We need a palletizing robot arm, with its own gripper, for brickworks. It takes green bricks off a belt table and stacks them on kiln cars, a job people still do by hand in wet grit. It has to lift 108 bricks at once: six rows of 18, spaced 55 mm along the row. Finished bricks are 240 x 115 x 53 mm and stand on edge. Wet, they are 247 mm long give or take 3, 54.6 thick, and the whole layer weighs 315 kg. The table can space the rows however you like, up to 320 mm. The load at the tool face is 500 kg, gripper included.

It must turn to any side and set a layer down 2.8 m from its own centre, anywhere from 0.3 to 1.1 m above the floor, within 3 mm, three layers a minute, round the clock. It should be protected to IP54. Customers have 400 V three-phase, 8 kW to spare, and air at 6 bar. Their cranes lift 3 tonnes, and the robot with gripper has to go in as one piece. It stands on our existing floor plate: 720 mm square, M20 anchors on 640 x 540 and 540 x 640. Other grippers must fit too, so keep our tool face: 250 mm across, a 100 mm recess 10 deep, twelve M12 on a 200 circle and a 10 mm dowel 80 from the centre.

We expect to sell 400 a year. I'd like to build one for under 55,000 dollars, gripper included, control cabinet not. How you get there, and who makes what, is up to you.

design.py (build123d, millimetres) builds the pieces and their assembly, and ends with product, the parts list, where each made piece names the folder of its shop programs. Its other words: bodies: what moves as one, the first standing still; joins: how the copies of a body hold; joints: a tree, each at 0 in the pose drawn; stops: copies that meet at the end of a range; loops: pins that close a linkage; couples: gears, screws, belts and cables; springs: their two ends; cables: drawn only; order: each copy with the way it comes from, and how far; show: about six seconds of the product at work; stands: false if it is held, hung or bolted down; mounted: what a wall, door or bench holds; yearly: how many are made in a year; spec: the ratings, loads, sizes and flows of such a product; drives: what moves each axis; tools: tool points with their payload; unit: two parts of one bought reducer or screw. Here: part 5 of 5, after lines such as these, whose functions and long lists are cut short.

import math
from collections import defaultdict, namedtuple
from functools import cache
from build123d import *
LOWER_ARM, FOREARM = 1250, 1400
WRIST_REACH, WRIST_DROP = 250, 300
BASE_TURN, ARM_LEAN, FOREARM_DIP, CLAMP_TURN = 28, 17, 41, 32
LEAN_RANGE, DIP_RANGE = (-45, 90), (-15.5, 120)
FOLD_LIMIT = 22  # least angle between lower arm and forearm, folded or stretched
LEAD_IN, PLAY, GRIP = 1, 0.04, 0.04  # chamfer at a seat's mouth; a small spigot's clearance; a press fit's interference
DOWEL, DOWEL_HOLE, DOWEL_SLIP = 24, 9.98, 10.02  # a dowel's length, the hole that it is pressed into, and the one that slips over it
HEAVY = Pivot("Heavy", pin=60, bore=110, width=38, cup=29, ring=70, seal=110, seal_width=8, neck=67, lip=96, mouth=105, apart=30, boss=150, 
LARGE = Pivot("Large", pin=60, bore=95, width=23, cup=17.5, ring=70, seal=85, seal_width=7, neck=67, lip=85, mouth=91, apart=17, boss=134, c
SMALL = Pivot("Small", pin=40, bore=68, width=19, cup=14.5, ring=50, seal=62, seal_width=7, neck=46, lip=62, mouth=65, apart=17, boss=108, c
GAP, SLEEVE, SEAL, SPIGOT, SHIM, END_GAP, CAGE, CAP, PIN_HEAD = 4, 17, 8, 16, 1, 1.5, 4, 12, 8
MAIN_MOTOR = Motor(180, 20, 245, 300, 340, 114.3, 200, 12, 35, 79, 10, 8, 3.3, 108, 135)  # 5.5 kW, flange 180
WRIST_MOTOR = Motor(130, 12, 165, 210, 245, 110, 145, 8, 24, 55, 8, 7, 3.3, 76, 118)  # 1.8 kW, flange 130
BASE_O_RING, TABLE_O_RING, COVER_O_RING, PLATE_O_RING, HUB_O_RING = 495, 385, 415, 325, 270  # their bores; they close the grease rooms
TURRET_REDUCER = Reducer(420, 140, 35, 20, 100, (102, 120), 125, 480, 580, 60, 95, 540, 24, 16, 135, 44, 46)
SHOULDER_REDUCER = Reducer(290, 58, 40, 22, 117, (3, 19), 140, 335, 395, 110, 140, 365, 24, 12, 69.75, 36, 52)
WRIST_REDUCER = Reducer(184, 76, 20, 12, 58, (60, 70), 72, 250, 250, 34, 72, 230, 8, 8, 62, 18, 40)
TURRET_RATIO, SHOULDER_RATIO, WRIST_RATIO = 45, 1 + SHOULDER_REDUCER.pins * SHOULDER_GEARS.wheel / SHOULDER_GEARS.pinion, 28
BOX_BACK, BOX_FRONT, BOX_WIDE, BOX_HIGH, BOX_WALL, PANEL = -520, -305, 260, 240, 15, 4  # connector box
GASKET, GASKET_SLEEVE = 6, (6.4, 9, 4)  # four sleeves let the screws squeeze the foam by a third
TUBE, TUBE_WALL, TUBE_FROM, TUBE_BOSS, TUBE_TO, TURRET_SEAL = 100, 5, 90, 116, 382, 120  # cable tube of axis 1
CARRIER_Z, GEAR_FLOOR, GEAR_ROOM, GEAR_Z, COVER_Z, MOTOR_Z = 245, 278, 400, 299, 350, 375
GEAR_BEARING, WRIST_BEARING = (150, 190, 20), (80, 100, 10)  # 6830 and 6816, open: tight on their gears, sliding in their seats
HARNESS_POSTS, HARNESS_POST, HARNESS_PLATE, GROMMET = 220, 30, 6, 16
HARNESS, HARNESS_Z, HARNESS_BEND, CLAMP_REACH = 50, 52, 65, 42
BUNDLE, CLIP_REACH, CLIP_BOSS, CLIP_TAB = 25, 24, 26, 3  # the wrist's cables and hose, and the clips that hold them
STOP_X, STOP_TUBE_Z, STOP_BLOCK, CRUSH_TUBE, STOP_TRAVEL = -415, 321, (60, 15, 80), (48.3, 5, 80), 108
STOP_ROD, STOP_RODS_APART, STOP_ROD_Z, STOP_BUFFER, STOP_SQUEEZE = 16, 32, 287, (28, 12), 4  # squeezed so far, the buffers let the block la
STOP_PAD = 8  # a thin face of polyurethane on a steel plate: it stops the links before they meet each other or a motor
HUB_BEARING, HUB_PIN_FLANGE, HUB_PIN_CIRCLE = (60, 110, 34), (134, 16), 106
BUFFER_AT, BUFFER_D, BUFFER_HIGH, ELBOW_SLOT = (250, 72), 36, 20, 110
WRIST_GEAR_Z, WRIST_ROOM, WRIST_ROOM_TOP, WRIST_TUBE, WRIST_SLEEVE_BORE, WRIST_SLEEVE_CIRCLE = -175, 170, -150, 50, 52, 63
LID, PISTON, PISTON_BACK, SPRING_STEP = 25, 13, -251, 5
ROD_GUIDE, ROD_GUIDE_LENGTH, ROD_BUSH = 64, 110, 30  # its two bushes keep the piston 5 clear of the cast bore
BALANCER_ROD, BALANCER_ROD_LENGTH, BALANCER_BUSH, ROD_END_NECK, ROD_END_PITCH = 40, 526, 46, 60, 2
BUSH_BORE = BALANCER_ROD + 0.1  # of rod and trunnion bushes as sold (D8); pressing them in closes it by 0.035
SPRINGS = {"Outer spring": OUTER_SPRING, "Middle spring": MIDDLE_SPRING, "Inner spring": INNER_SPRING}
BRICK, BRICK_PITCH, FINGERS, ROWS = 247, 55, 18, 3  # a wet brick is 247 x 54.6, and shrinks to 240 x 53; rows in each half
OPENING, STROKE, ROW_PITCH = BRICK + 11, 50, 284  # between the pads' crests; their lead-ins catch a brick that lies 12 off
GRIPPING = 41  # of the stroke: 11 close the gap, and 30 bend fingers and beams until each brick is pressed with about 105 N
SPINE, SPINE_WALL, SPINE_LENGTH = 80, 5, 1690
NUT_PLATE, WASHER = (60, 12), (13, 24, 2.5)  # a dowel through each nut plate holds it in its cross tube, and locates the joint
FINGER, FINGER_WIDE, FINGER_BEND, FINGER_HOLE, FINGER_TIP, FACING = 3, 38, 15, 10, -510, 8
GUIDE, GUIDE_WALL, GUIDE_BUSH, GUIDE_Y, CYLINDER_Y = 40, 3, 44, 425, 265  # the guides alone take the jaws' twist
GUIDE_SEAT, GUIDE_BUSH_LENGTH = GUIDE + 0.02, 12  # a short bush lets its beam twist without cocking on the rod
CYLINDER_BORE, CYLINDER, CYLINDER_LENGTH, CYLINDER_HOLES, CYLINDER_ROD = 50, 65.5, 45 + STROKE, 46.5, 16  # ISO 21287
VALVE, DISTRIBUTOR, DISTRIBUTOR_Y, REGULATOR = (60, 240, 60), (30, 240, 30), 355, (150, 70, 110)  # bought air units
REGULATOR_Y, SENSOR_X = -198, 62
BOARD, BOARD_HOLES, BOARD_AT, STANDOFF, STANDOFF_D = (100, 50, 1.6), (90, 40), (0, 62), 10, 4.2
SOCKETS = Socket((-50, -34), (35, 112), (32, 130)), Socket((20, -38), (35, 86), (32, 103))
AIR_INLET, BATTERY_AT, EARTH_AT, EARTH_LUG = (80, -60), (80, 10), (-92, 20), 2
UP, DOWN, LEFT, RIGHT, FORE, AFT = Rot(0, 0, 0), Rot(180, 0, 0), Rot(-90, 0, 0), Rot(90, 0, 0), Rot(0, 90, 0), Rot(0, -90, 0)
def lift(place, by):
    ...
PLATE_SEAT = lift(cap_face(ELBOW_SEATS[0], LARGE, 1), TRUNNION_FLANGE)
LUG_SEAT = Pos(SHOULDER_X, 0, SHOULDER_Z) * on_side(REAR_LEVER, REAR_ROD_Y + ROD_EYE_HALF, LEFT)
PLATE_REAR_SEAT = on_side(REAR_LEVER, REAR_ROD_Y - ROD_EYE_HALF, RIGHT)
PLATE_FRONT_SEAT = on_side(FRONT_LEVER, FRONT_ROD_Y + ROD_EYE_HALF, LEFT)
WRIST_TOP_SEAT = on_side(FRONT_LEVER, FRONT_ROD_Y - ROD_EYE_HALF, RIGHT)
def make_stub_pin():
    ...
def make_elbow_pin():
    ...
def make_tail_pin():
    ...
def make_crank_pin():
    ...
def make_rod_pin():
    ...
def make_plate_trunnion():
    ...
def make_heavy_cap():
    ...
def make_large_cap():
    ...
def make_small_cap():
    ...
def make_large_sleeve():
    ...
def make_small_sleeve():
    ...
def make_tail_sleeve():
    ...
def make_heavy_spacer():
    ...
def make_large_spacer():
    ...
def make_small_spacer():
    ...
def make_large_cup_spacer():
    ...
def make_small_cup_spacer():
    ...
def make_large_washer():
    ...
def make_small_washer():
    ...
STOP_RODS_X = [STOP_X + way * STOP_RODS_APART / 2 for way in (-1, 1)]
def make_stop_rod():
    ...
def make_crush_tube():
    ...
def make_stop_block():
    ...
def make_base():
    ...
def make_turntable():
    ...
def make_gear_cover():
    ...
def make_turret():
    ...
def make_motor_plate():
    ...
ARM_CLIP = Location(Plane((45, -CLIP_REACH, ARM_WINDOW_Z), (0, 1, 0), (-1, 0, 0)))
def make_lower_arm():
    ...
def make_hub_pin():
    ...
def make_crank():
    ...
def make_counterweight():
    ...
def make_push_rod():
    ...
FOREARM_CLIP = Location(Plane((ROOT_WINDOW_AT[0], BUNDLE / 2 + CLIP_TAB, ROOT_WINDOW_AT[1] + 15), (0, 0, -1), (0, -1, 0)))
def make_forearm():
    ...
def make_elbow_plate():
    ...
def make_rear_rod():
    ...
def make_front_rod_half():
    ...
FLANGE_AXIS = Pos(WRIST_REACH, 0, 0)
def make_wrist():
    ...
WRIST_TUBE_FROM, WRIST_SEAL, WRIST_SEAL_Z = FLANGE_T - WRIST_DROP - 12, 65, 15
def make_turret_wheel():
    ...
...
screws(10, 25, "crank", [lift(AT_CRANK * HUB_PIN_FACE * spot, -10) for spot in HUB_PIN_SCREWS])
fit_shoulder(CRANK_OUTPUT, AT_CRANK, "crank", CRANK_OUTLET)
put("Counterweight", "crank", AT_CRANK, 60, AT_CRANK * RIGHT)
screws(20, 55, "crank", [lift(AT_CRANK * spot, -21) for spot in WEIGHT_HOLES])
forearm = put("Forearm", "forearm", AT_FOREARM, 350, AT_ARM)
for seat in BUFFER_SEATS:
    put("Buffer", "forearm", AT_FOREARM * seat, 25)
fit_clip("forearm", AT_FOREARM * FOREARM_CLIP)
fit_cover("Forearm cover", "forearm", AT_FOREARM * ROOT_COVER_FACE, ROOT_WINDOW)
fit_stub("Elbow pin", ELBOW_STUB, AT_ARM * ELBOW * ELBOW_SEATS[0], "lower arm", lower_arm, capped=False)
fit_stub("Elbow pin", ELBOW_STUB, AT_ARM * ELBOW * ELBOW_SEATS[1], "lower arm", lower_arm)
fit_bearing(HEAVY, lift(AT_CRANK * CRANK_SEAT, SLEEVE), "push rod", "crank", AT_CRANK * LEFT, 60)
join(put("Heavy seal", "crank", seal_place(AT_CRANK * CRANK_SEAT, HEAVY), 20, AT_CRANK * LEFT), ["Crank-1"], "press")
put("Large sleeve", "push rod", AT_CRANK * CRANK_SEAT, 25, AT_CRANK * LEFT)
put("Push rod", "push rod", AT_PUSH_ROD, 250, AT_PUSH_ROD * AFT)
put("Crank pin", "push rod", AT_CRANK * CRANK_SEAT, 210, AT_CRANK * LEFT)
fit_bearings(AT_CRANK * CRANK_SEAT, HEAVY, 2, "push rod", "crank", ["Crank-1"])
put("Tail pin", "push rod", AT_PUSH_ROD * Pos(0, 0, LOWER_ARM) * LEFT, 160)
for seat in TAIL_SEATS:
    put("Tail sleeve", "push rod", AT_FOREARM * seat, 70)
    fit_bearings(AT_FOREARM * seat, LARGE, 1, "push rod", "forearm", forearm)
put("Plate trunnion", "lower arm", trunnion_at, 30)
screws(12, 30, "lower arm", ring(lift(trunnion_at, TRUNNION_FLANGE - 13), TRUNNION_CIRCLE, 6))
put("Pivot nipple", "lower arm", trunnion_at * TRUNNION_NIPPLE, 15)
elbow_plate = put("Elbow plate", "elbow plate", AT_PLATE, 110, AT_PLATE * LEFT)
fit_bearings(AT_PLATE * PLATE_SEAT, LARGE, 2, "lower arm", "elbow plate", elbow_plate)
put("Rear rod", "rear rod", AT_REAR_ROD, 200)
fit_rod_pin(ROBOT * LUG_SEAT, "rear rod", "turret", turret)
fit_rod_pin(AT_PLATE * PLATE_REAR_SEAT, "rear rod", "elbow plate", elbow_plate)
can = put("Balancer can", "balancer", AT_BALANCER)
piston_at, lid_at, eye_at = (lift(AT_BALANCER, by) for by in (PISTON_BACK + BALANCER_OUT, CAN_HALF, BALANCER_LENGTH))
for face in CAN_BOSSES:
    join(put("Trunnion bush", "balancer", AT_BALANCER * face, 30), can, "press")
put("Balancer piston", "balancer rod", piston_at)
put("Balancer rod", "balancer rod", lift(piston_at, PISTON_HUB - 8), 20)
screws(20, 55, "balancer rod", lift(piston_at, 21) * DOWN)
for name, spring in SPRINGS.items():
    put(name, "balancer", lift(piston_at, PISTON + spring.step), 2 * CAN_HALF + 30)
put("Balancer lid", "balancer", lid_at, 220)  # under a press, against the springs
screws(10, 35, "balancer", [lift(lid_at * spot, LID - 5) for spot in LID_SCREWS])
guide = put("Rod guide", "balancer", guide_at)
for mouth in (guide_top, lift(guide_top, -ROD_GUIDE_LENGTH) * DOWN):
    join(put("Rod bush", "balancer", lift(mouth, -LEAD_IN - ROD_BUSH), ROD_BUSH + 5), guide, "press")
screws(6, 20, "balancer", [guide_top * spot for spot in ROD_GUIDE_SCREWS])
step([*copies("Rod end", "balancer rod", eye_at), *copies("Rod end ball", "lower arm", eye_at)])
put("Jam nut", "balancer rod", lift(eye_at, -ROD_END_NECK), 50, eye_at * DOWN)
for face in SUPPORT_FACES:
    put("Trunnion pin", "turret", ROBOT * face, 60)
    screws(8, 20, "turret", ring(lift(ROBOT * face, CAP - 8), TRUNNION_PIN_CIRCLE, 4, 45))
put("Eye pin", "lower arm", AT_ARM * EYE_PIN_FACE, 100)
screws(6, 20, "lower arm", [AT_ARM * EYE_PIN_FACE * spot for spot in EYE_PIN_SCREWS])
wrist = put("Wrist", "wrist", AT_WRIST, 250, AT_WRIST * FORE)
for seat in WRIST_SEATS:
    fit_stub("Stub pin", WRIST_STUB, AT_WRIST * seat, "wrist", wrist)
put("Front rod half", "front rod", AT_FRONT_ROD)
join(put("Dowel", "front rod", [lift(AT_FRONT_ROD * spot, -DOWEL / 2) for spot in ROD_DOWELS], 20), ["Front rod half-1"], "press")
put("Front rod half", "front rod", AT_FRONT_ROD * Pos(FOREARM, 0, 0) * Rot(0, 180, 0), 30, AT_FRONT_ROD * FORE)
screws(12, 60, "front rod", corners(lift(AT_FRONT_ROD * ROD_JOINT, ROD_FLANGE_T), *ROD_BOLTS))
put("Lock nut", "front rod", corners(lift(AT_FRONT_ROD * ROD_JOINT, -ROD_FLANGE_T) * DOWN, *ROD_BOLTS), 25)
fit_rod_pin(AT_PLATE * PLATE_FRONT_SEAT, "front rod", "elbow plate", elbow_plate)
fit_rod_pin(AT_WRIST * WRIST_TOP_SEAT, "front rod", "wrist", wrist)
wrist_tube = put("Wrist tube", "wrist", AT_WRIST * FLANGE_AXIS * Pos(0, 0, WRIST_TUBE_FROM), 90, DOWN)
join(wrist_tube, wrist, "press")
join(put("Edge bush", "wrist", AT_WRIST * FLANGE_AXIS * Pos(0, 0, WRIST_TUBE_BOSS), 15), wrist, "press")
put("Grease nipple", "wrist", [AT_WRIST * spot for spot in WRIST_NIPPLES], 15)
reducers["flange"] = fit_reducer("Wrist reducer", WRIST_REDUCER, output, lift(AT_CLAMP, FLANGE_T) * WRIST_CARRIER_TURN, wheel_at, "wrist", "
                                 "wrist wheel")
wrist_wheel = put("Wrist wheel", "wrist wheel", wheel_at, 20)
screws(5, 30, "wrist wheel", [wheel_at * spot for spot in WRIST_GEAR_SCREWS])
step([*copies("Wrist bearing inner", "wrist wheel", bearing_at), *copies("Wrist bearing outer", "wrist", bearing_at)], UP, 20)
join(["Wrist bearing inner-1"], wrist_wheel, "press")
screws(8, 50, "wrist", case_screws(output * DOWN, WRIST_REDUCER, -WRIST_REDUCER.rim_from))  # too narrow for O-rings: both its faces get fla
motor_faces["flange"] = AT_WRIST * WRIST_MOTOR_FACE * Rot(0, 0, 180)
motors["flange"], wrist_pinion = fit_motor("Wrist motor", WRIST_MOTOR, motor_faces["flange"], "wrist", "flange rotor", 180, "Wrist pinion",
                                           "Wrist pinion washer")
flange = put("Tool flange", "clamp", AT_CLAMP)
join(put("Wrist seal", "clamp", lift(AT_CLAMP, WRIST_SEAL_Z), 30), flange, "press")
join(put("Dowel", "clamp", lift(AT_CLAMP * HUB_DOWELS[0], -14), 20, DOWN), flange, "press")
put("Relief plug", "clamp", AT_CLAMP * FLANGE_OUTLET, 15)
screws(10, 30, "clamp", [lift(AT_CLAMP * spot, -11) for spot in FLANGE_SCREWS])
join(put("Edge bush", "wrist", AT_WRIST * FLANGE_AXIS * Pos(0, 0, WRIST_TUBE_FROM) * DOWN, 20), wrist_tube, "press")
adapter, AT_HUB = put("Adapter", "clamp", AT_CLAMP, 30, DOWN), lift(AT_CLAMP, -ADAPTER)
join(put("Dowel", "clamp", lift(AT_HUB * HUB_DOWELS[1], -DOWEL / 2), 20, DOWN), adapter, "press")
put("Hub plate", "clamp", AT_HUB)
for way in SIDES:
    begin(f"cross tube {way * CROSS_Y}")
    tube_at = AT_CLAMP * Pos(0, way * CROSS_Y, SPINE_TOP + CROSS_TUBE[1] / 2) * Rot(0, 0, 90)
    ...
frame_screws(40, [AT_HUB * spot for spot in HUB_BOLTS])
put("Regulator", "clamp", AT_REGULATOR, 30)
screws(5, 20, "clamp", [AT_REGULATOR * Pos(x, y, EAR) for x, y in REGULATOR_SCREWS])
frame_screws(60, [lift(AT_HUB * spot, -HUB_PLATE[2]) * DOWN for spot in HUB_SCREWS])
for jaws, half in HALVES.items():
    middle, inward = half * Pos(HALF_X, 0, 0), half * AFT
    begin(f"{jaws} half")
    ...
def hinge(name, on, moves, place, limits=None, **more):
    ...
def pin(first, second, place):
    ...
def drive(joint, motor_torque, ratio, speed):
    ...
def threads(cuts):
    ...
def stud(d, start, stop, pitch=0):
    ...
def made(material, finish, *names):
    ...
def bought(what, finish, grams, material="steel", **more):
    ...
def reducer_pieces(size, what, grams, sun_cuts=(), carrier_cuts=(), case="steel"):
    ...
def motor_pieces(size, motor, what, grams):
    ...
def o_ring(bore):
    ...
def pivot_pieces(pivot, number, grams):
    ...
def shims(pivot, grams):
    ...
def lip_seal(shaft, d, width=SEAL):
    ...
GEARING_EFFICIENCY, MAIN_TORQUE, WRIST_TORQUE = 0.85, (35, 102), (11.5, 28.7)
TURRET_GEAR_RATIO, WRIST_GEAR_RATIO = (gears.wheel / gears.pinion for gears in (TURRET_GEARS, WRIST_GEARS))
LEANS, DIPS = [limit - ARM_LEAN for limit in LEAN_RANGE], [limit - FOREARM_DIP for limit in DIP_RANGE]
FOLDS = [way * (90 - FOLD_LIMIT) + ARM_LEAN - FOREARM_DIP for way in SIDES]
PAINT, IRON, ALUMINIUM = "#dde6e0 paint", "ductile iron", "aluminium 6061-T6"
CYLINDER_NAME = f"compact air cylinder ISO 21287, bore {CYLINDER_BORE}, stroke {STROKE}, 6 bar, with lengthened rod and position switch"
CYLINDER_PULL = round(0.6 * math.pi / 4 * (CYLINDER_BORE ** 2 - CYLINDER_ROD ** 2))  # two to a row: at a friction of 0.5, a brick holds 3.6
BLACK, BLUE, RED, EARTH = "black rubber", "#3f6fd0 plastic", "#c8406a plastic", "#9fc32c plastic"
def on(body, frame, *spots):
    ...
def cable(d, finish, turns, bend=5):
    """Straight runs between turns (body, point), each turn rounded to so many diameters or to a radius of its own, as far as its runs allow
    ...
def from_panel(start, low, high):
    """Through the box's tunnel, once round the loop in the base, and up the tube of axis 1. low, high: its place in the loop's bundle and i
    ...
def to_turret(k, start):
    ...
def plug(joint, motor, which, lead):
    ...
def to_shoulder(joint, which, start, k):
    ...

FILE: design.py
def to_wrist(start, u, y):
    """One of the bundle, at its place (u, y) in it: through the hub's slot, the lower arm and the forearm, crossing each joint near its axis."""
    x, z = ((clip * Pos(CLIP_REACH, 0, BUNDLE / 2 + CLIP_TAB)).position for clip in (ARM_CLIP, FOREARM_CLIP))
    return [*from_panel(start, (LOOP_BUNDLE_X + u, y), (BUNDLE_X + u, y)),
            *on("turret", ROBOT, (BUNDLE_X + u, y, 500 - u), (262 + u, y, 500 - u), (290 + u, y, 680)),
            *on("lower arm", AT_ARM, (15 + u, y, 140), (x.X + u, y, 400), (x.X + u, y, 760), (15 + u, y, 1120)),
            *on("forearm", AT_FOREARM, (30 + u, y, 45 - u), (110, y, z.Z - u), (300, y, z.Z - u), (700, y, 85 - u), (1100, y, 30 - u), (1320, y, 5 - u))]


def to_clamp(u, y):
    """Down the wrist's tube, and out under the hub plate. Its twist spreads back along the forearm, as far as the clip."""
    return [*on("wrist", AT_WRIST, (100, y, 5 - u), (WRIST_REACH - u, y, 5 - u), (WRIST_REACH - u, y, -110)),
            *on("clamp", AT_CLAMP, (-u, y, -15), (-u, y, -85))]


def earth(seat):
    return on("base", seat, (LUG_TAIL, 0, 3), (LUG_TAIL + 25, 0, 3), (LUG_TAIL + 25, 0, 50))


def pin_of(socket, u, v):
    return SOCKETS[socket].at[0] + u, SOCKETS[socket].at[1] + v


VALVE_Z, REGULATOR_Z, REGULATOR_END, VALVE_IN = SPINE_TOP + VALVE[2] / 2, 25, REGULATOR[0] / 2 - 16, HALF_X - VALVE_PLUG
cables = [
    cable(POWER, BLACK, [*to_turret(0, pin_of(0, 8, 10)), *on("turret", ROBOT, (*MOTOR_CABLES[0][:2], 465), (45, MOTOR_CABLES[0][1], 515)),
                         *plug("turret", MAIN_MOTOR, 0, 75)]),
    cable(SIGNAL, BLACK, [*to_turret(1, pin_of(1, 10, 10)), *on("turret", ROBOT, (*MOTOR_CABLES[1][:2], 630)),
                          *plug("turret", MAIN_MOTOR, 1, 55)]),
    to_shoulder("crank", 0, pin_of(0, 8, -8), 2),
    to_shoulder("crank", 1, pin_of(1, 0, 10), 3),
    to_shoulder("lower arm", 1, pin_of(1, -10, 10), 4),
    to_shoulder("lower arm", 0, pin_of(0, -8, 0), 5),
    cable(WRIST_POWER, BLACK, [*to_wrist(pin_of(0, 0, -28), 0, -6.5), *on("wrist", AT_WRIST, (112, -9, 20)), *plug("flange", WRIST_MOTOR, 0, 44)]),
    cable(SIGNAL, BLACK, [*to_wrist(pin_of(1, 6, -28), -8.6, -0.8), *on("wrist", AT_WRIST, (90, -5, 35), (130, -40, 80)), *plug("flange", WRIST_MOTOR, 1, 50)]),
    cable(SIGNAL, BLACK, [*to_wrist(pin_of(1, -6, -28), 8.6, -0.8), *to_clamp(8.6, -0.8),
                          *on("clamp", AT_CLAMP, (200, 25, -85), (290, 25, VALVE_Z), (VALVE_IN, 25, VALVE_Z))]),
    cable(AIR, BLUE, [*to_wrist(AIR_INLET, 0, 6), *to_clamp(0, 6),
                      *on("clamp", AT_CLAMP, (215, 6, -85), (215, -60, REGULATOR_Z), (215, REGULATOR_Y - 15, REGULATOR_Z),
                          (REGULATOR_END, REGULATOR_Y - 15, REGULATOR_Z))]),
    *(cable(LEAD, EARTH, [*earth(seat), *on("base", AT_PANEL, (*pin_of(0, u, 34), -60), (*pin_of(0, u, 34), PANEL - SOCKET_BACK))])
      for seat, u in zip(EARTH_SEATS, (6, -6))),
    cable(LEAD, RED, on("base", AT_PANEL, (*BATTERY_AT, -28), (*BATTERY_AT, -55), (BOARD_AT[0] + 30, BOARD_AT[1], -55)) + on("base", AT_BOARD,
            (-30, 0, BOARD[2]))),
    cable(LEAD, BLACK, on("base", AT_BOARD, (28, 0, BOARD[2]), (28, 0, 45)) + on("base", AT_PANEL, (*pin_of(1, 0, 30), -52),
            (*pin_of(1, 0, 30), PANEL - SOCKET_BACK))),
    cable(SIGNAL, BLACK, on("clamp", AT_CLAMP, (VALVE_IN, 88, VALVE_Z), (-VALVE_IN, 88, VALVE_Z))),
    cable(LEAD, BLACK, on("clamp", AT_CLAMP, (-REGULATOR_END, REGULATOR_Y + 20, 5), (-200, REGULATOR_Y + 20, 5), (-280, -25, VALVE_Z),
                          (-VALVE_IN, -25, VALVE_Z))),
]
for way, (jaws, half) in zip((1, -1), HALVES.items()):
    middle = half * Pos(HALF_X, 0, SPINE_TOP)
    cables.append(cable(SUPPLY, BLUE, on("clamp", AT_CLAMP, (way * REGULATOR_END, REGULATOR_Y + 15, 45), (way * 270, REGULATOR_Y + 15, 45),
                                         (way * 290, -60, VALVE_Z), (way * VALVE_IN, -60, VALVE_Z))))
    for (foot, _), y in zip(cylinders[jaws], (-20, 20)):
        cables.append(cable(LEAD, BLACK, on("clamp", foot, (-CYLINDER / 2, 0, 35), (-90, 0, 35)) + on("clamp", middle, (120, y, VALVE[2] / 2),
                (VALVE_PLUG, y, VALVE[2] / 2))))
    for x, y, z in VALVE_PORTS:
        out, far = math.copysign(1, x), math.copysign(DISTRIBUTOR_Y + 96, y)
        cables.append(cable(SUPPLY, BLUE, on("clamp", middle, (x, y, z), (x, y, z + 45), (out * 62, far, z + 25), (out * 62, far, 16),
                                             (out * DISTRIBUTOR[0] / 2, far, 16))))
    for end_way in SIDES:
        feet = [foot for foot, _ in cylinders[jaws] if (half.inverse() * foot).position.Y * end_way > 0]
        inlets = [foot * Pos(CYLINDER / 2 + 10, 0, z) for foot in (feet[2], feet[0], feet[1]) for z in CYLINDER_PORTS]
        for k, (inlet, (x, y, z)) in enumerate(zip(inlets, DISTRIBUTOR_PORTS)):
            y, top, bend = end_way * (DISTRIBUTOR_Y + y), z + 60 + 10 * k, (middle.inverse() * lift(inlet * FORE, 45)).position
            down = [(bend.X + 45, bend.Y, top), (bend.X + 45, bend.Y, -60)] if abs(bend.X) < SPINE / 2 else [(bend.X, bend.Y, top)]  # one slants in under the spine
            cables.append(cable(BRANCH, RED, [*on("clamp", middle, (x, y, z), (x, y, top), *down, bend), ("clamp", inlet.position)], 12))
        cables.append(cable(SIGNAL, BLUE, on("clamp", middle * Rot(0, 0, 90 - 90 * end_way), (SENSOR_X, SENSOR_Y, SENSOR_TOP - SPINE_TOP),
                                             (SENSOR_X, SENSOR_Y, 70), (SENSOR_X, 520, 170))
                            + on("clamp", middle, (VALVE_PLUG + 50, end_way * 60, 150), (VALVE_PLUG + 50, end_way * 60, VALVE[2] / 2),
                                 (VALVE_PLUG, end_way * 60, VALVE[2] / 2)), 12))

if __name__ == "__main__":
    assembly = Compound(children=[
        places["Base"][0] * make_base(),  # Base-1
        *[place * piece for piece in [make_fork_bracket()] for place in places["Fork bracket"]],  # Fork bracket
        *[place * piece for piece in [make_earth_lug()] for place in places["Earth lug"]],  # Earth lug
        *[place * piece for piece in [make_ring(*GASKET_SLEEVE)] for place in places["Gasket sleeve"]],  # Gasket sleeve
        places["Panel gasket"][0] * make_panel_gasket(),  # Panel gasket-1
        places["Panel"][0] * make_panel(),  # Panel-1
        *[place * piece for piece in [make_ring(3, STANDOFF_D, STANDOFF)] for place in places["Standoff"]],  # Standoff
        places["Backup board"][0] * make_backup_board(),  # Backup board-1
        places["Battery"][0] * make_battery(),  # Battery-1
        places["Socket"][0] * make_socket(SOCKETS[0]),  # Socket-1
        places["Signal socket"][0] * make_socket(SOCKETS[1]),  # Signal socket-1
        places["Air inlet"][0] * make_air_inlet(),  # Air inlet-1
        places["Air inlet nut"][0] * make_nut(22, 27, 6),  # Air inlet nut-1
        places["Tunnel seal"][0] * make_tunnel_seal(),  # Tunnel seal-1
        places["Turret tube"][0] * make_turret_tube(),  # Turret tube-1
        *[place * piece for piece in [make_grommet()] for place in places["Grommet"]],  # Grommet
        places["Base O-ring"][0] * make_o_ring(BASE_O_RING),  # Base O-ring-1
        places["Turret reducer sun"][0] * make_turret_sun(),  # Turret reducer sun-1
        places["Turret reducer carrier"][0] * make_reducer_carrier(TURRET_REDUCER, TURRET_CARRIER_CUTS),  # Turret reducer carrier-1
        places["Turret reducer case"][0] * make_reducer_case(TURRET_REDUCER),  # Turret reducer case-1
        *[place * piece for piece in [make_reducer_disc(TURRET_REDUCER)] for place in places["Turret reducer disc"]],  # Turret reducer disc
        *[place * piece for piece in [make_reducer_crank(TURRET_REDUCER, TURRET_REDUCER.bore - 2)] for place in places["Turret reducer crankshaft"]],  # Turret reducer crankshaft
        *[place * piece for piece in [make_reducer_bearing(TURRET_REDUCER)] for place in places["Turret reducer bearing"]],  # Turret reducer bearing
        places["Turntable"][0] * make_turntable(),  # Turntable-1
        places["Table O-ring"][0] * make_o_ring(TABLE_O_RING),  # Table O-ring-1
        places["Cover O-ring"][0] * make_o_ring(COVER_O_RING),  # Cover O-ring-1
        places["Turret wheel"][0] * make_turret_wheel(),  # Turret wheel-1
        *[place * piece for piece in [make_bearing_inner(*GEAR_BEARING)] for place in places["Wheel bearing inner"]],  # Wheel bearing inner
        *[place * piece for piece in [make_bearing_outer(*GEAR_BEARING)] for place in places["Wheel bearing outer"]],  # Wheel bearing outer
        places["Gear cover"][0] * make_gear_cover(),  # Gear cover-1
        places["Turret seal"][0] * make_lip_seal(TUBE, TURRET_SEAL),  # Turret seal-1
        *[place * piece for piece in [make_nipple(8, 8)] for place in places["Grease nipple"]],  # Grease nipple
        *[place * piece for piece in [make_nipple(6, 6)] for place in places["Pivot nipple"]],  # Pivot nipple
        *[place * piece for piece in [make_relief_plug()] for place in places["Relief plug"]],  # Relief plug
        *[place * piece for piece in [make_ring(6.4, 12, HARNESS_POST)] for place in places["Harness post"]],  # Harness post
        places["Harness plate"][0] * make_harness_plate(),  # Harness plate-1
        *[place * piece for piece in [make_o_ring(MAIN_MOTOR.o_ring)] for place in places["Main motor O-ring"]],  # Main motor O-ring
        *[place * piece for piece in [make_motor_stator(MAIN_MOTOR)] for place in places["Main motor stator"]],  # Main motor stator
        *[place * piece for piece in [make_motor_rotor(MAIN_MOTOR)] for place in places["Main motor rotor"]],  # Main motor rotor
        *[place * piece for piece in [make_motor_bearing(MAIN_MOTOR)] for place in places["Main motor bearing"]],  # Main motor bearing
        *[place * piece for piece in [make_motor_brake(MAIN_MOTOR)] for place in places["Main motor brake"]],  # Main motor brake
        *[place * piece for piece in [make_motor_encoder(MAIN_MOTOR)] for place in places["Main motor encoder"]],  # Main motor encoder
        *[place * piece for piece in [make_key(MAIN_MOTOR)] for place in places["Main motor key"]],  # Main motor key
        places["Turret pinion"][0] * make_turret_pinion(),  # Turret pinion-1
        places["Turret pinion washer"][0] * make_turret_pinion_washer(),  # Turret pinion washer-1
        places["Turret"][0] * make_turret(),  # Turret-1
        places["Rating plate"][0] * make_rating_plate(),  # Rating plate-1
        places["Crush tube"][0] * make_crush_tube(),  # Crush tube-1
        *[place * piece for piece in [make_stop_block()] for place in places["Stop block"]],  # Stop block
        *[place * piece for piece in [make_ring(STOP_ROD - 0.2, *STOP_BUFFER)] for place in places["Stop buffer"]],  # Stop buffer
        *[place * piece for piece in [make_stop_rod()] for place in places["Stop rod"]],  # Stop rod
        places["Lower arm"][0] * make_lower_arm(),  # Lower arm-1
        *[place * piece for piece in [make_o_ring(HUB_O_RING)] for place in places["Hub O-ring"]],  # Hub O-ring
        *[place * piece for piece in [make_reducer_carrier(SHOULDER_REDUCER, SHOULDER_CARRIER_CUTS)] for place in places["Shoulder reducer carrier"]],  # Shoulder reducer carrier
        *[place * piece for piece in [make_reducer_case(SHOULDER_REDUCER, SHOULDER_CASE_CUTS)] for place in places["Shoulder reducer case"]],  # Shoulder reducer case
        *[place * piece for piece in [make_reducer_disc(SHOULDER_REDUCER)] for place in places["Shoulder reducer disc"]],  # Shoulder reducer disc
        *[place * piece for piece in [make_reducer_crank(SHOULDER_REDUCER, INPUT_GEAR)] for place in places["Shoulder reducer crankshaft"]],  # Shoulder reducer crankshaft
        *[place * piece for piece in [make_reducer_bearing(SHOULDER_REDUCER)] for place in places["Shoulder reducer bearing"]],  # Shoulder reducer bearing
        *[place * piece for piece in [make_motor_plate()] for place in places["Motor plate"]],  # Motor plate
        *[place * piece for piece in [make_o_ring(PLATE_O_RING)] for place in places["Plate O-ring"]],  # Plate O-ring
        *[place * piece for piece in [make_shoulder_sun()] for place in places["Shoulder reducer sun"]],  # Shoulder reducer sun
        *[place * piece for piece in [make_harness_clip(BUNDLE, CLIP_REACH)] for place in places["Harness clip"]],  # Harness clip
        places["Harness clamp"][0] * make_harness_clip(HARNESS, CLAMP_REACH),  # Harness clamp-1
        places["Arm cover"][0] * make_arm_cover(),  # Arm cover-1
        places["Crank"][0] * make_crank(),  # Crank-1
        places["Hub pin"][0] * make_hub_pin(),  # Hub pin-1
        places["Hub bearing inner"][0] * make_bearing_inner(*HUB_BEARING),  # Hub bearing inner-1
        places["Hub bearing outer"][0] * make_bearing_outer(*HUB_BEARING),  # Hub bearing outer-1
        places["Counterweight"][0] * make_counterweight(),  # Counterweight-1
        places["Forearm"][0] * make_forearm(),  # Forearm-1
        *[place * piece for piece in [make_buffer(STOP_PAD)] for place in places["Stop pad"]],  # Stop pad
        *[place * piece for piece in [make_buffer(BUFFER_HIGH)] for place in places["Buffer"]],  # Buffer
        places["Forearm cover"][0] * make_forearm_cover(),  # Forearm cover-1
        *[place * piece for piece in [make_stub_pin()] for place in places["Stub pin"]],  # Stub pin
        *[place * piece for piece in [make_elbow_pin()] for place in places["Elbow pin"]],  # Elbow pin
        *[place * piece for piece in [make_lip_seal(LARGE.ring, LARGE.seal, LARGE.seal_width)] for place in places["Large seal"]],  # Large seal
        *[place * piece for piece in [make_bearing_cone(LARGE)] for place in places["Large bearing cone"]],  # Large bearing cone
        *[place * piece for piece in [make_bearing_cup(LARGE)] for place in places["Large bearing cup"]],  # Large bearing cup
        *[place * piece for piece in [make_ring(LARGE.pin + 0.1, LARGE.neck, SHIM)] for place in places["Shim"]],  # Shim
        *[place * piece for piece in [make_ring(SMALL.pin + 0.1, SMALL.neck, SHIM)] for place in places["Small shim"]],  # Small shim
        *[place * piece for piece in [make_large_washer()] for place in places["Large washer"]],  # Large washer
        *[place * piece for piece in [make_large_cap()] for place in places["Large cap"]],  # Large cap
        places["Push rod"][0] * make_push_rod(),  # Push rod-1
        places["Crank pin"][0] * make_crank_pin(),  # Crank pin-1
        *[place * piece for piece in [make_bearing_cone(HEAVY)] for place in places["Heavy bearing cone"]],  # Heavy bearing cone
        *[place * piece for piece in [make_bearing_cup(HEAVY)] for place in places["Heavy bearing cup"]],  # Heavy bearing cup
        places["Heavy spacer"][0] * make_heavy_spacer(),  # Heavy spacer-1
        places["Heavy seal"][0] * make_lip_seal(HEAVY.ring, HEAVY.seal, HEAVY.seal_width),  # Heavy seal-1
        places["Heavy cap"][0] * make_heavy_cap(),  # Heavy cap-1
        *[place * piece for piece in [make_large_sleeve()] for place in places["Large sleeve"]],  # Large sleeve
        *[place * piece for piece in [make_large_spacer()] for place in places["Large spacer"]],  # Large spacer
        *[place * piece for piece in [make_large_cup_spacer()] for place in places["Large cup spacer"]],  # Large cup spacer
        places["Tail pin"][0] * make_tail_pin(),  # Tail pin-1
        *[place * piece for piece in [make_tail_sleeve()] for place in places["Tail sleeve"]],  # Tail sleeve
        places["Plate trunnion"][0] * make_plate_trunnion(),  # Plate trunnion-1
        places["Elbow plate"][0] * make_elbow_plate(),  # Elbow plate-1
        places["Rear rod"][0] * make_rear_rod(),  # Rear rod-1
        *[place * piece for piece in [make_rod_pin()] for place in places["Rod pin"]],  # Rod pin
        *[place * piece for piece in [make_small_sleeve()] for place in places["Small sleeve"]],  # Small sleeve
        *[place * piece for piece in [make_small_spacer()] for place in places["Small spacer"]],  # Small spacer

        *[place * piece for piece in [make_lip_seal(SMALL.ring, SMALL.seal, SMALL.seal_width)] for place in places["Small seal"]],  # Small seal
        *[place * piece for piece in [make_bearing_cone(SMALL)] for place in places["Small bearing cone"]],  # Small bearing cone
        *[place * piece for piece in [make_bearing_cup(SMALL)] for place in places["Small bearing cup"]],  # Small bearing cup
        *[place * piece for piece in [make_small_cup_spacer()] for place in places["Small cup spacer"]],  # Small cup spacer
        *[place * piece for piece in [make_small_washer()] for place in places["Small washer"]],  # Small washer
        *[place * piece for piece in [make_small_cap()] for place in places["Small cap"]],  # Small cap
        places["Balancer can"][0] * make_balancer_can(),  # Balancer can-1
        *[place * piece for piece in [make_trunnion_bush()] for place in places["Trunnion bush"]],  # Trunnion bush
        places["Balancer piston"][0] * make_balancer_piston(),  # Balancer piston-1
        places["Balancer rod"][0] * make_balancer_rod(),  # Balancer rod-1
        places["Outer spring"][0] * make_outer_spring(),  # Outer spring-1
        places["Middle spring"][0] * make_middle_spring(),  # Middle spring-1
        places["Inner spring"][0] * make_inner_spring(),  # Inner spring-1
        places["Balancer lid"][0] * make_balancer_lid(),  # Balancer lid-1
        places["Rod guide"][0] * make_rod_guide(),  # Rod guide-1
        *[place * piece for piece in [make_ring(BUSH_BORE, BALANCER_BUSH + GRIP, ROD_BUSH)] for place in places["Rod bush"]],  # Rod bush
        places["Rod end"][0] * make_rod_end(),  # Rod end-1
        places["Rod end ball"][0] * make_rod_end_ball(),  # Rod end ball-1
        places["Jam nut"][0] * make_nut(24, 36, JAM_NUT),  # Jam nut-1
        *[place * piece for piece in [make_trunnion_pin()] for place in places["Trunnion pin"]],  # Trunnion pin
        places["Eye pin"][0] * make_eye_pin(),  # Eye pin-1
        places["Wrist"][0] * make_wrist(),  # Wrist-1
        *[place * piece for piece in [make_front_rod_half()] for place in places["Front rod half"]],  # Front rod half
        *[place * piece for piece in [make_ring(0, 10, DOWEL)] for place in places["Dowel"]],  # Dowel
        *[place * piece for piece in [make_lock_nut()] for place in places["Lock nut"]],  # Lock nut
        places["Wrist tube"][0] * make_wrist_tube(),  # Wrist tube-1
        *[place * piece for piece in [make_edge_bush()] for place in places["Edge bush"]],  # Edge bush
        places["Wrist reducer sun"][0] * make_wrist_sun(),  # Wrist reducer sun-1
        places["Wrist reducer carrier"][0] * make_reducer_carrier(WRIST_REDUCER, WRIST_CARRIER_CUTS + WRIST_CARRIER_WAYS),  # Wrist reducer carrier-1
        places["Wrist reducer case"][0] * make_reducer_case(WRIST_REDUCER),  # Wrist reducer case-1
        *[place * piece for piece in [make_reducer_disc(WRIST_REDUCER)] for place in places["Wrist reducer disc"]],  # Wrist reducer disc
        *[place * piece for piece in [make_reducer_crank(WRIST_REDUCER, WRIST_REDUCER.bore - 2)] for place in places["Wrist reducer crankshaft"]],  # Wrist reducer crankshaft
        *[place * piece for piece in [make_reducer_bearing(WRIST_REDUCER)] for place in places["Wrist reducer bearing"]],  # Wrist reducer bearing
        places["Wrist wheel"][0] * make_wrist_wheel(),  # Wrist wheel-1
        places["Wrist bearing inner"][0] * make_bearing_inner(*WRIST_BEARING),  # Wrist bearing inner-1
        places["Wrist bearing outer"][0] * make_bearing_outer(*WRIST_BEARING),  # Wrist bearing outer-1
        places["Wrist motor O-ring"][0] * make_o_ring(WRIST_MOTOR.o_ring),  # Wrist motor O-ring-1
        places["Wrist motor stator"][0] * make_motor_stator(WRIST_MOTOR),  # Wrist motor stator-1
        places["Wrist motor rotor"][0] * make_motor_rotor(WRIST_MOTOR),  # Wrist motor rotor-1
        *[place * piece for piece in [make_motor_bearing(WRIST_MOTOR)] for place in places["Wrist motor bearing"]],  # Wrist motor bearing
        places["Wrist motor brake"][0] * make_motor_brake(WRIST_MOTOR),  # Wrist motor brake-1
        places["Wrist motor encoder"][0] * make_motor_encoder(WRIST_MOTOR),  # Wrist motor encoder-1
        places["Wrist motor key"][0] * make_key(WRIST_MOTOR),  # Wrist motor key-1
        places["Wrist pinion"][0] * make_wrist_pinion(),  # Wrist pinion-1
        places["Wrist pinion washer"][0] * make_wrist_pinion_washer(),  # Wrist pinion washer-1
        places["Tool flange"][0] * make_tool_flange(),  # Tool flange-1
        places["Wrist seal"][0] * make_lip_seal(WRIST_TUBE, WRIST_SEAL),  # Wrist seal-1
        places["Adapter"][0] * make_adapter(),  # Adapter-1
        places["Hub plate"][0] * make_hub_plate(),  # Hub plate-1
        *[place * piece for piece in [make_cross_tube()] for place in places["Cross tube"]],  # Cross tube
        places["Regulator"][0] * make_regulator(),  # Regulator-1
        *[place * piece for piece in [make_spine()] for place in places["Spine"]],  # Spine
        *[place * piece for piece in [make_side_plate()] for place in places["Side plate"]],  # Side plate
        *[place * piece for piece in [make_side_backing()] for place in places["Side backing"]],  # Side backing
        *[place * piece for piece in [make_top_backing()] for place in places["Top backing"]],  # Top backing
        *[place * piece for piece in [make_fixed_beam()] for place in places["Fixed beam"]],  # Fixed beam
        *[place * piece for piece in [make_finger()] for place in places["Finger"]],  # Finger
        *[place * piece for piece in [make_finger_facing()] for place in places["Finger facing"]],  # Finger facing
        *[place * piece for piece in [make_ring(GUIDE + 0.15, GUIDE_BUSH + GRIP, GUIDE_BUSH_LENGTH)] for place in places["Guide bush"]],  # Guide bush
        *[place * piece for piece in [make_cylinder()] for place in places["Cylinder"]],  # Cylinder
        *[place * piece for piece in [make_cylinder_rod()] for place in places["Cylinder rod"]],  # Cylinder rod
        *[place * piece for piece in [make_coupling()] for place in places["Coupling"]],  # Coupling
        *[place * piece for piece in [make_moving_beam()] for place in places["Moving beam"]],  # Moving beam
        *[place * piece for piece in [make_guide_block()] for place in places["Guide block"]],  # Guide block
        *[place * piece for piece in [make_guide_rod()] for place in places["Guide rod"]],  # Guide rod
        *[place * piece for piece in [make_valve()] for place in places["Valve"]],  # Valve
        *[place * piece for piece in [make_distributor()] for place in places["Distributor"]],  # Distributor
        *[place * piece for piece in [make_nut_plate()] for place in places["Nut plate"]],  # Nut plate
        *[place * piece for piece in [make_ring(*WASHER)] for place in places["Washer"]],  # Washer
        *[place * piece for piece in [make_hanger()] for place in places["Hanger"]],  # Hanger
        *[place * piece for piece in [make_height_sensor()] for place in places["Height sensor"]],  # Height sensor
        *[place * piece for piece in [make_stripper_bar()] for place in places["Stripper bar"]],  # Stripper bar
        *[place * piece for piece in [make_button_screw(3, 6)] for place in places["Button screw M3x6"]],  # Button screw M3x6
        *[place * piece for piece in [make_button_screw(3, 16)] for place in places["Button screw M3x16"]],  # Button screw M3x16
        *[place * piece for piece in [make_button_screw(4, 6)] for place in places["Button screw M4x6"]],  # Button screw M4x6
        *[place * piece for piece in [make_button_screw(4, 8)] for place in places["Button screw M4x8"]],  # Button screw M4x8
        *[place * piece for piece in [make_cap_screw(5, 16)] for place in places["Screw M5x16"]],  # Screw M5x16
        *[place * piece for piece in [make_cap_screw(5, 20)] for place in places["Screw M5x20"]],  # Screw M5x20
        *[place * piece for piece in [make_cap_screw(5, 30)] for place in places["Screw M5x30"]],  # Screw M5x30
        *[place * piece for piece in [make_cap_screw(6, 12)] for place in places["Screw M6x12"]],  # Screw M6x12
        *[place * piece for piece in [make_button_screw(6, 16)] for place in places["Button screw M6x16"]],  # Button screw M6x16
        *[place * piece for piece in [make_cap_screw(6, 16)] for place in places["Screw M6x16"]],  # Screw M6x16
        *[place * piece for piece in [make_cap_screw(6, 20)] for place in places["Screw M6x20"]],  # Screw M6x20
        *[place * piece for piece in [make_cap_screw(6, 25)] for place in places["Screw M6x25"]],  # Screw M6x25
        *[place * piece for piece in [make_cap_screw(6, 35)] for place in places["Screw M6x35"]],  # Screw M6x35
        *[place * piece for piece in [make_cap_screw(6, 45)] for place in places["Screw M6x45"]],  # Screw M6x45
        *[place * piece for piece in [make_cap_screw(6, 60)] for place in places["Screw M6x60"]],  # Screw M6x60
        *[place * piece for piece in [make_cap_screw(8, 20)] for place in places["Screw M8x20"]],  # Screw M8x20
        *[place * piece for piece in [make_set_screw(8, 20)] for place in places["Set screw M8x20"]],  # Set screw M8x20
        *[place * piece for piece in [make_cap_screw(8, 25)] for place in places["Screw M8x25"]],  # Screw M8x25
        *[place * piece for piece in [make_cap_screw(8, 30)] for place in places["Screw M8x30"]],  # Screw M8x30
        *[place * piece for piece in [make_cap_screw(8, 50)] for place in places["Screw M8x50"]],  # Screw M8x50
        *[place * piece for piece in [make_cap_screw(8, 100)] for place in places["Screw M8x100"]],  # Screw M8x100
        *[place * piece for piece in [make_cap_screw(10, 20)] for place in places["Screw M10x20"]],  # Screw M10x20
        *[place * piece for piece in [make_cap_screw(10, 25)] for place in places["Screw M10x25"]],  # Screw M10x25
        *[place * piece for piece in [make_cap_screw(10, 30)] for place in places["Screw M10x30"]],  # Screw M10x30
        *[place * piece for piece in [make_cap_screw(10, 35)] for place in places["Screw M10x35"]],  # Screw M10x35
        *[place * piece for piece in [make_cap_screw(10, 40)] for place in places["Screw M10x40"]],  # Screw M10x40
        *[place * piece for piece in [make_cap_screw(12, 30)] for place in places["Screw M12x30"]],  # Screw M12x30
        *[place * piece for piece in [make_cap_screw(12, 40)] for place in places["Screw M12x40"]],  # Screw M12x40
        *[place * piece for piece in [make_cap_screw(12, 60)] for place in places["Screw M12x60"]],  # Screw M12x60
        *[place * piece for piece in [make_cap_screw(12, 70)] for place in places["Screw M12x70"]],  # Screw M12x70
        *[place * piece for piece in [make_cap_screw(12, 100)] for place in places["Screw M12x100"]],  # Screw M12x100
        *[place * piece for piece in [make_cap_screw(12, 120)] for place in places["Screw M12x120"]],  # Screw M12x120
        *[place * piece for piece in [make_cap_screw(16, 50)] for place in places["Screw M16x50"]],  # Screw M16x50
        *[place * piece for piece in [make_cap_screw(16, 60)] for place in places["Screw M16x60"]],  # Screw M16x60
        *[place * piece for piece in [make_cap_screw(16, 140)] for place in places["Screw M16x140"]],  # Screw M16x140
        *[place * piece for piece in [make_cap_screw(20, 55)] for place in places["Screw M20x55"]],  # Screw M20x55
    ])

product = {
    "name": "Four-axis brick palletizing robot",
    "yearly": 400,
    "pieces": {
        **made(IRON, PAINT, "Base", "Turntable", "Gear cover", "Turret", "Motor plate", "Lower arm", "Crank", "Push rod", "Forearm", "Elbow plate", "Wrist",
               "Balancer can"),
        **made("cast iron", PAINT, "Counterweight"),
        **made("aluminium A356", PAINT, "Rear rod", "Front rod half"),
        **made("alloy steel 42CrMo4", "steel", "Stub pin", "Elbow pin", "Tail pin", "Eye pin", "Hub pin", "Large washer", "Small washer"),
        **made("alloy steel 42CrMo4", PAINT, "Crank pin", "Rod pin", "Plate trunnion", "Trunnion pin"),
        **made("steel C45", "steel", "Large spacer", "Small spacer", "Large cup spacer", "Small cup spacer",
               "Heavy spacer", "Large sleeve", "Small sleeve", "Tail sleeve", "Turret pinion washer", "Wrist pinion washer",
               "Balancer piston", "Rod guide"),
        **made("steel C45", PAINT, "Heavy cap", "Large cap", "Small cap", "Balancer lid"),
        **made("structural steel S355", PAINT, "Stop block"),
        **made("steel C45", "#c9b25a zinc steel", "Tool flange"),
        **made("case-hardening steel 16MnCr5", "steel", "Turret wheel", "Turret pinion", "Wrist wheel", "Wrist pinion"),
        **made("stainless steel 304", "stainless steel", "Turret tube", "Wrist tube"),
        **made("hardened shaft steel", "chrome", "Balancer rod", "Guide rod", "Stop rod"),
        **made("spring steel", "blackened steel", *SPRINGS),
        **made("steel DC01", PAINT, "Arm cover", "Forearm cover"),
        **made("mild steel S235", PAINT, "Panel", "Crush tube"),
        **made("structural steel S355", "#c08a2c paint", "Fork bracket"),
        **made(ALUMINIUM, "#7a3b3f paint", "Cross tube"),
        **made("mild steel S235", "zinc steel", "Nut plate", "Side backing", "Top backing", "Harness plate"),
        **made("rubber NBR", "black rubber", "Finger facing"),
        **made("foam", "black rubber", "Panel gasket"),
        **made("FR4", "green plastic", "Backup board"),
        **made(ALUMINIUM, "aluminium", "Adapter", "Hub plate", "Spine", "Fixed beam", "Moving beam", "Guide block", "Stripper bar", "Hanger", "Rating plate"),
        **made("spring steel", "zinc steel", "Finger"),
        **made(ALUMINIUM, "#6f7679 paint", "Side plate"),
        **reducer_pieces("Turret reducer", "hollow cycloidal reducer, 6900 N m, 45:1", (47000, 62000, 13000, 3000, 2500, 8000), SLEEVE_CUTS,
                         TURRET_CARRIER_CUTS, PAINT),
        **reducer_pieces("Shoulder reducer", f"two-stage cycloidal reducer, 7000 N m, {SHOULDER_RATIO:.1f}:1", (22000, 38000, 7500, 1900, 2000, 1300)),
        **reducer_pieces("Wrist reducer", "hollow cycloidal reducer, 980 N m, 28:1", (7600, 6000, 1400, 260, 380, 1400), WRIST_SLEEVE_CUTS,
                         WRIST_CARRIER_CUTS, PAINT),
        **motor_pieces("Main motor", MAIN_MOTOR, "AC servo motor 400 V 5.5 kW, 35 N m, with 24 V brake of 72 N m and absolute encoder",
                       (15000, 7500, 400, 4000, 500)),
        **motor_pieces("Wrist motor", WRIST_MOTOR, "AC servo motor 400 V 1.8 kW, 11.5 N m, with 24 V brake of 20 N m and absolute encoder",
                       (6000, 2700, 150, 1700, 300)),
        **pivot_pieces(HEAVY, "33212", (1050, 500)),
        **pivot_pieces(LARGE, "32012 X", (400, 190)),
        **pivot_pieces(SMALL, "32008 X", (180, 90)),
        "Heavy seal": lip_seal(HEAVY.ring, HEAVY.seal, HEAVY.seal_width),
        "Large seal": lip_seal(LARGE.ring, LARGE.seal, LARGE.seal_width),
        "Small seal": lip_seal(SMALL.ring, SMALL.seal, SMALL.seal_width),
        **{name: bought("thin section ball bearing 6830, 150 x 190 x 20", "steel", 570) for name in ("Wheel bearing inner", "Wheel bearing outer")},
        **{name: bought("thin section ball bearing 6816, 80 x 100 x 10", "steel", 75) for name in ("Wrist bearing inner", "Wrist bearing outer")},
        **{name: bought("sealed spherical roller bearing 22212, 60 x 110 x 34", "steel", 650) for name in ("Hub bearing inner", "Hub bearing outer")},
        "Turret seal": lip_seal(TUBE, TURRET_SEAL),
        "Wrist seal": lip_seal(WRIST_TUBE, WRIST_SEAL),
        "Base O-ring": o_ring(BASE_O_RING),
        "Table O-ring": o_ring(TABLE_O_RING),
        "Cover O-ring": o_ring(COVER_O_RING),
        "Plate O-ring": o_ring(PLATE_O_RING),
        "Hub O-ring": o_ring(HUB_O_RING),
        "Shim": shims(LARGE, 5.5),
        "Small shim": shims(SMALL, 3.2),
        "Rod end": bought("rod end bearing 25, M24 x 2, 104 kN static, with spacers", "zinc steel", 500, threads=stud(24, -32, -ROD_END_SHANK, ROD_END_PITCH)),
        "Rod end ball": bought("rod end bearing 25, M24 x 2, 104 kN static, with spacers", "steel", 150),
        "Jam nut": {"bought": f"ISO4035 M24x{ROD_END_PITCH}"},
        "Trunnion bush": bought("flanged self-lubricating bronze bush 40 D8 x 46 x 20", "bronze", 85, "bronze"),
        "Rod bush": bought("self-lubricating bronze bush 40 D8 x 46 x 30", "bronze", 105, "bronze"),
        "Guide bush": bought(f"wrapped bronze bush {GUIDE} x {GUIDE_BUSH} x {GUIDE_BUSH_LENGTH}", "bronze", 27, "bronze"),
        "Grease nipple": bought("grease nipple M8", "zinc steel", 6, threads=stud(8, 0, -8)),
        "Pivot nipple": bought("grease nipple M6", "zinc steel", 4, threads=stud(6, 0, -6)),
        "Relief plug": bought("grease relief plug M8, opens at 0.2 bar", "zinc steel", 7, threads=stud(8, 0, -8)),
        "Stop pad": bought("stop pad 36 x 8 with M10 stud, faced with 5 of polyurethane 95 Shore A", "black rubber", 40, "rubber", threads=stud(10, 0, -18)),
        "Buffer": bought("rubber buffer 36 x 20 with M10 stud", "black rubber", 45, "rubber", threads=stud(10, 0, -18)),
        "Socket": bought("heavy connector, size 24 B, bulkhead housing with gasket and modular insert 690 V: 9 x 70 A, 3 x 40 A, 8 x 10 A and earth",
                         "grey paint", 480, "aluminium"),
        "Signal socket": bought("heavy connector, size 16 B, bulkhead housing with gasket and insert of 72 poles, 10 A", "grey paint", 300, "aluminium"),
        "Air inlet": bought("bulkhead push-in fitting 12, M22 x 1.5, with sealing washer", "nickel", 60, "brass", threads=stud(22, 0, -22, 1.5)),
        "Air inlet nut": bought("bulkhead nut M22 x 1.5", "nickel", 12, "brass", threads=[stud(22, 0, 6, 1.5)[0] | {"male": False}]),
        "Battery": bought("primary lithium battery pack 3.6 V 2.4 Ah in a holder, with fuse", "black plastic", 45, "ABS"),
        "Earth lug": bought("ring terminal M4 for 4 mm2, with toothed washer", "tin", 2, "copper"),
        "Gasket sleeve": bought("spacer sleeve 6.4 x 9 x 4", "zinc steel", 1),
        "Harness post": bought("spacer sleeve 6.4 x 12 x 30", "zinc steel", 19),
        "Grommet": bought("multi-hole cable grommet for a bore of 90", "black rubber", 100, "rubber NBR"),
        "Tunnel seal": bought("split cable seal 170 x 61 x 30, cut to order, with ten slit bores", "black rubber", 340, "rubber NBR"),
        "Edge bush": bought("split cable bushing 44", "black plastic", 4, "PA6"),
        "Harness clip": bought("rubber-lined cable clamp DIN 3016, 25 x 20", "zinc steel", 28),
        "Harness clamp": bought("rubber-lined cable clamp DIN 3016, 50 x 20", "zinc steel", 55),
        "Stop buffer": bought("hollow polyurethane buffer 16 x 28 x 12, 90 Shore A", "black rubber", 6, "rubber"),
        "Valve": bought("5/2 double solenoid valve 24 V 2 W with check valve and silencers, on a base with sensor inputs", "#c9ccd6 paint", 900, "aluminium"),
        "Distributor": bought("air distributor block, two galleries of three outlets", "#b98a98 paint", 380, "aluminium"),
        "Regulator": bought("air filter and regulator, 10 bar, with pressure switch", "#d8573f paint", 900, "aluminium"),
        "Height sensor": bought("photoelectric sensor with background suppression, set from 40 to 200 (160 on black), 24 V 30 mA", "black plastic", 18, "ABS"),
        "Cylinder": bought(CYLINDER_NAME, "aluminium", 520, "aluminium", threads=threads(CYLINDER_CUTS)),
        "Cylinder rod": bought(CYLINDER_NAME, "chrome", 320, threads=threads(CYLINDER_ROD_CUTS)),
        "Coupling": bought("floating rod coupling M10, 2.5 radial and 5 degrees, 2.5 kN", "zinc steel", 140, threads=stud(10, 0, -COUPLING_STUD) + threads(COUPLING_CUTS)),
        "Washer": {"bought": "ISO7089 M12"},
        "Lock nut": {"bought": "ISO7040 M12"},
        "Dowel": {"bought": f"ISO2338 10x{DOWEL}"},
        "Standoff": {"bought": f"STANDOFF M3x{STANDOFF}"},
        **{name: {"bought": size, "finish": "blackened steel" if name == "Screw M16x60" else "zinc steel"} for name, size in standard.items()},
    },
    "bodies": dict(bodies),
    "joins": joins,

    "joints": [
        # The controller ends all four ranges, short of the end stops of axes 1 to 3, and the robot works behind a fence.
        hinge("turret", "base", "turret", ROBOT, [BASE_TURN - 180, BASE_TURN + 180]),
        # Axes 2 and 3 reach their ends only while the other one keeps the arm from folding or stretching too far. The ranges are the bare arm's:
        # folded in close, the clamp would meet base and motors, and the wrist the fork brackets, so the controller bars that zone
        hinge("lower arm", "turret", "lower arm", AT_SHOULDER * LEFT, LEANS, after={"crank": 90 + LEAN_RANGE[0] - FOLD_LIMIT - FOREARM_DIP}),
        hinge("crank", "turret", "crank", AT_SHOULDER * LEFT, DIPS, after={"lower arm": FOLD_LIMIT - 90 + DIP_RANGE[1] - ARM_LEAN}),
        hinge("elbow", "lower arm", "forearm", AT_PLATE * LEFT, FOLDS),
        hinge("crank pin", "crank", "push rod", AT_PUSH_ROD * RIGHT, FOLDS),
        hinge("elbow plate", "lower arm", "elbow plate", AT_PLATE * PLATE_SEAT * DOWN, LEANS),
        hinge("rear rod", "turret", "rear rod", ROBOT * LUG_SEAT, LEANS),
        hinge("wrist", "forearm", "wrist", AT_WRIST * RIGHT, DIPS),
        hinge("front rod", "elbow plate", "front rod", AT_PLATE * PLATE_FRONT_SEAT, DIPS),
        hinge("flange", "wrist", "clamp", AT_CLAMP, [-360 - CLAMP_TURN, 360 - CLAMP_TURN]),
        hinge("balancer", "turret", "balancer", AT_BALANCER * LEFT),
        {"name": "balancer rod", "type": "slide", "on": "balancer", "moves": "balancer rod", "at": spot_of(lid_at), "axis": way_of(AT_BALANCER),
         "range": [math.floor(balancer_length(0)[0] - BALANCER_LENGTH - 1), math.ceil(balancer_length(LEAN_RANGE[1])[0] - BALANCER_LENGTH + 1)]},
        hinge("turret wheel", "turret", "turret wheel", ROBOT * Pos(0, 0, GEAR_Z)),
        hinge("wrist wheel", "wrist", "wrist wheel", AT_WRIST * FLANGE_AXIS * Pos(0, 0, WRIST_GEAR_Z)),
        *(hinge(f"{joint} rotor", "wrist" if joint == "flange" else "turret", f"{joint} rotor", face) for joint, face in motor_faces.items()),
        *({"name": jaws, "type": "slide", "on": "clamp", "moves": jaws, "at": spot_of(half * Pos(HALF_X, 0, BEAM_Z)), "axis": way_of(half * FORE),
           "range": [0, STROKE]} for jaws, half in HALVES.items()),
        # The stop's slider runs freely. The turret's dog meets it at 165 degrees, has pushed it 97 at 180, and onto its buffers at 181.5.
        {"name": "stop block", "type": "slide", "on": "base", "moves": "stop block", "at": spot_of(AT_BASE * Pos(STOP_RODS_X[0], 0, STOP_ROD_Z)),
         "axis": way_of(AT_BASE * LEFT), "range": [-STOP_TRAVEL, STOP_TRAVEL]},
    ],
    "stops": [*({"joint": jaws, "at": at, "between": cylinders[jaws][0][1]} for jaws in HALVES for at in (0, STROKE)),
              *({"joint": "stop block", "at": way * STOP_TRAVEL, "between": [block, buffer]} for way, block, buffer in zip((1, -1), stop_blocks, stop_buffers))],
    "loops": [
        pin("push rod", "forearm", AT_PUSH_ROD * Pos(0, 0, LOWER_ARM) * LEFT),
        pin("rear rod", "elbow plate", AT_PLATE * PLATE_REAR_SEAT),
        pin("front rod", "wrist", AT_WRIST * WRIST_TOP_SEAT),
        pin("balancer rod", "lower arm", eye_at * LEFT),
    ],
    "couples": [
        {"follows": "turret wheel", "drive": "turret", "ratio": -TURRET_RATIO, "between": reducers["turret"], "unit": True},
        {"follows": "turret rotor", "drive": "turret wheel", "ratio": -TURRET_GEAR_RATIO, "between": turret_pinion + turret_wheel},
        {"follows": "lower arm rotor", "drive": "lower arm", "ratio": SHOULDER_RATIO, "between": reducers["lower arm"], "unit": True},
        {"follows": "crank rotor", "drive": "crank", "ratio": -SHOULDER_RATIO, "between": reducers["crank"], "unit": True},
        {"follows": "wrist wheel", "drive": "flange", "ratio": WRIST_RATIO, "between": reducers["flange"], "unit": True},
        {"follows": "flange rotor", "drive": "wrist wheel", "ratio": -WRIST_GEAR_RATIO, "between": wrist_pinion + wrist_wheel},
    ],
    "drives": [
        drive("turret", MAIN_TORQUE, TURRET_RATIO * TURRET_GEAR_RATIO, 85),
        # With 500 kg at the flange, and after springs and counterweight, weight asks at most 5.5 kN m of axis 2 and 5.6 of axis 3; each is rated 6.05.
        # Their top speed, 2880 rpm at the motor, is for short moves.
        drive("lower arm", MAIN_TORQUE, SHOULDER_RATIO, 85),
        drive("crank", MAIN_TORQUE, SHOULDER_RATIO, 85),
        drive("flange", WRIST_TORQUE, WRIST_RATIO * WRIST_GEAR_RATIO, 195),
        *({"joint": jaws, "by": cylinders[jaws][0][1], "rated": 2 * ROWS * CYLINDER_PULL, "peak": 2 * ROWS * CYLINDER_PULL, "speed": 100} for jaws in HALVES),
    ],
    "tools": [{"on": "Hub plate-1", "at": spot_of(lift(AT_CLAMP, FINGER_TIP + 55)), "payload_kg": 315}],  # 108 wet bricks; with the clamp's own 185 kg, within the arm's 500
    "springs": [{"copy": f"{name}-1", "from": ["balancer rod", spot_of(lift(piston_at, PISTON + spring.step))],
                 "to": ["balancer", spot_of(lift(AT_BALANCER, SPRING_TO - spring.step))]} for name, spring in SPRINGS.items()],
    "cables": cables,
    "order": order,
    "show": [
        {"move": {"front jaws": GRIPPING, "rear jaws": GRIPPING}, "seconds": 0.5},
        {"move": {"lower arm": -8, "crank": -32}, "seconds": 2},
        {"move": {"turret": -100, "flange": 90, "lower arm": 12, "crank": -38}, "seconds": 3.5},
        {"move": {"lower arm": 34, "crank": -24}, "seconds": 1},
        {"move": {"front jaws": 0, "rear jaws": 0}, "seconds": 0.4},
        {"move": {"lower arm": 5, "crank": -35}, "seconds": 0.8},
        {"move": {"turret": 0, "flange": 0, "lower arm": 0, "crank": 0}, "seconds": 3.5},
    ],
    "stands": False,
    "mounted": ["Base-1"],
    "spec": {
        "grams": 2_480_000,
        "volts": 400,
        "watts": 8000,
        "ip": 54,  # that of motors, sockets, connector box, gear rooms and pivots; the hollow links and the underside of the base are open
        "mates": [["Tool flange-1", "PCD 200"]],
        "flows": [{"of": "air", "bar": 6, "in": spot_of(outside * Pos(*AIR_INLET, 20)), "out": spot_of(outside * Pos(*AIR_INLET, -20)), "bore": 8}],
    },
}
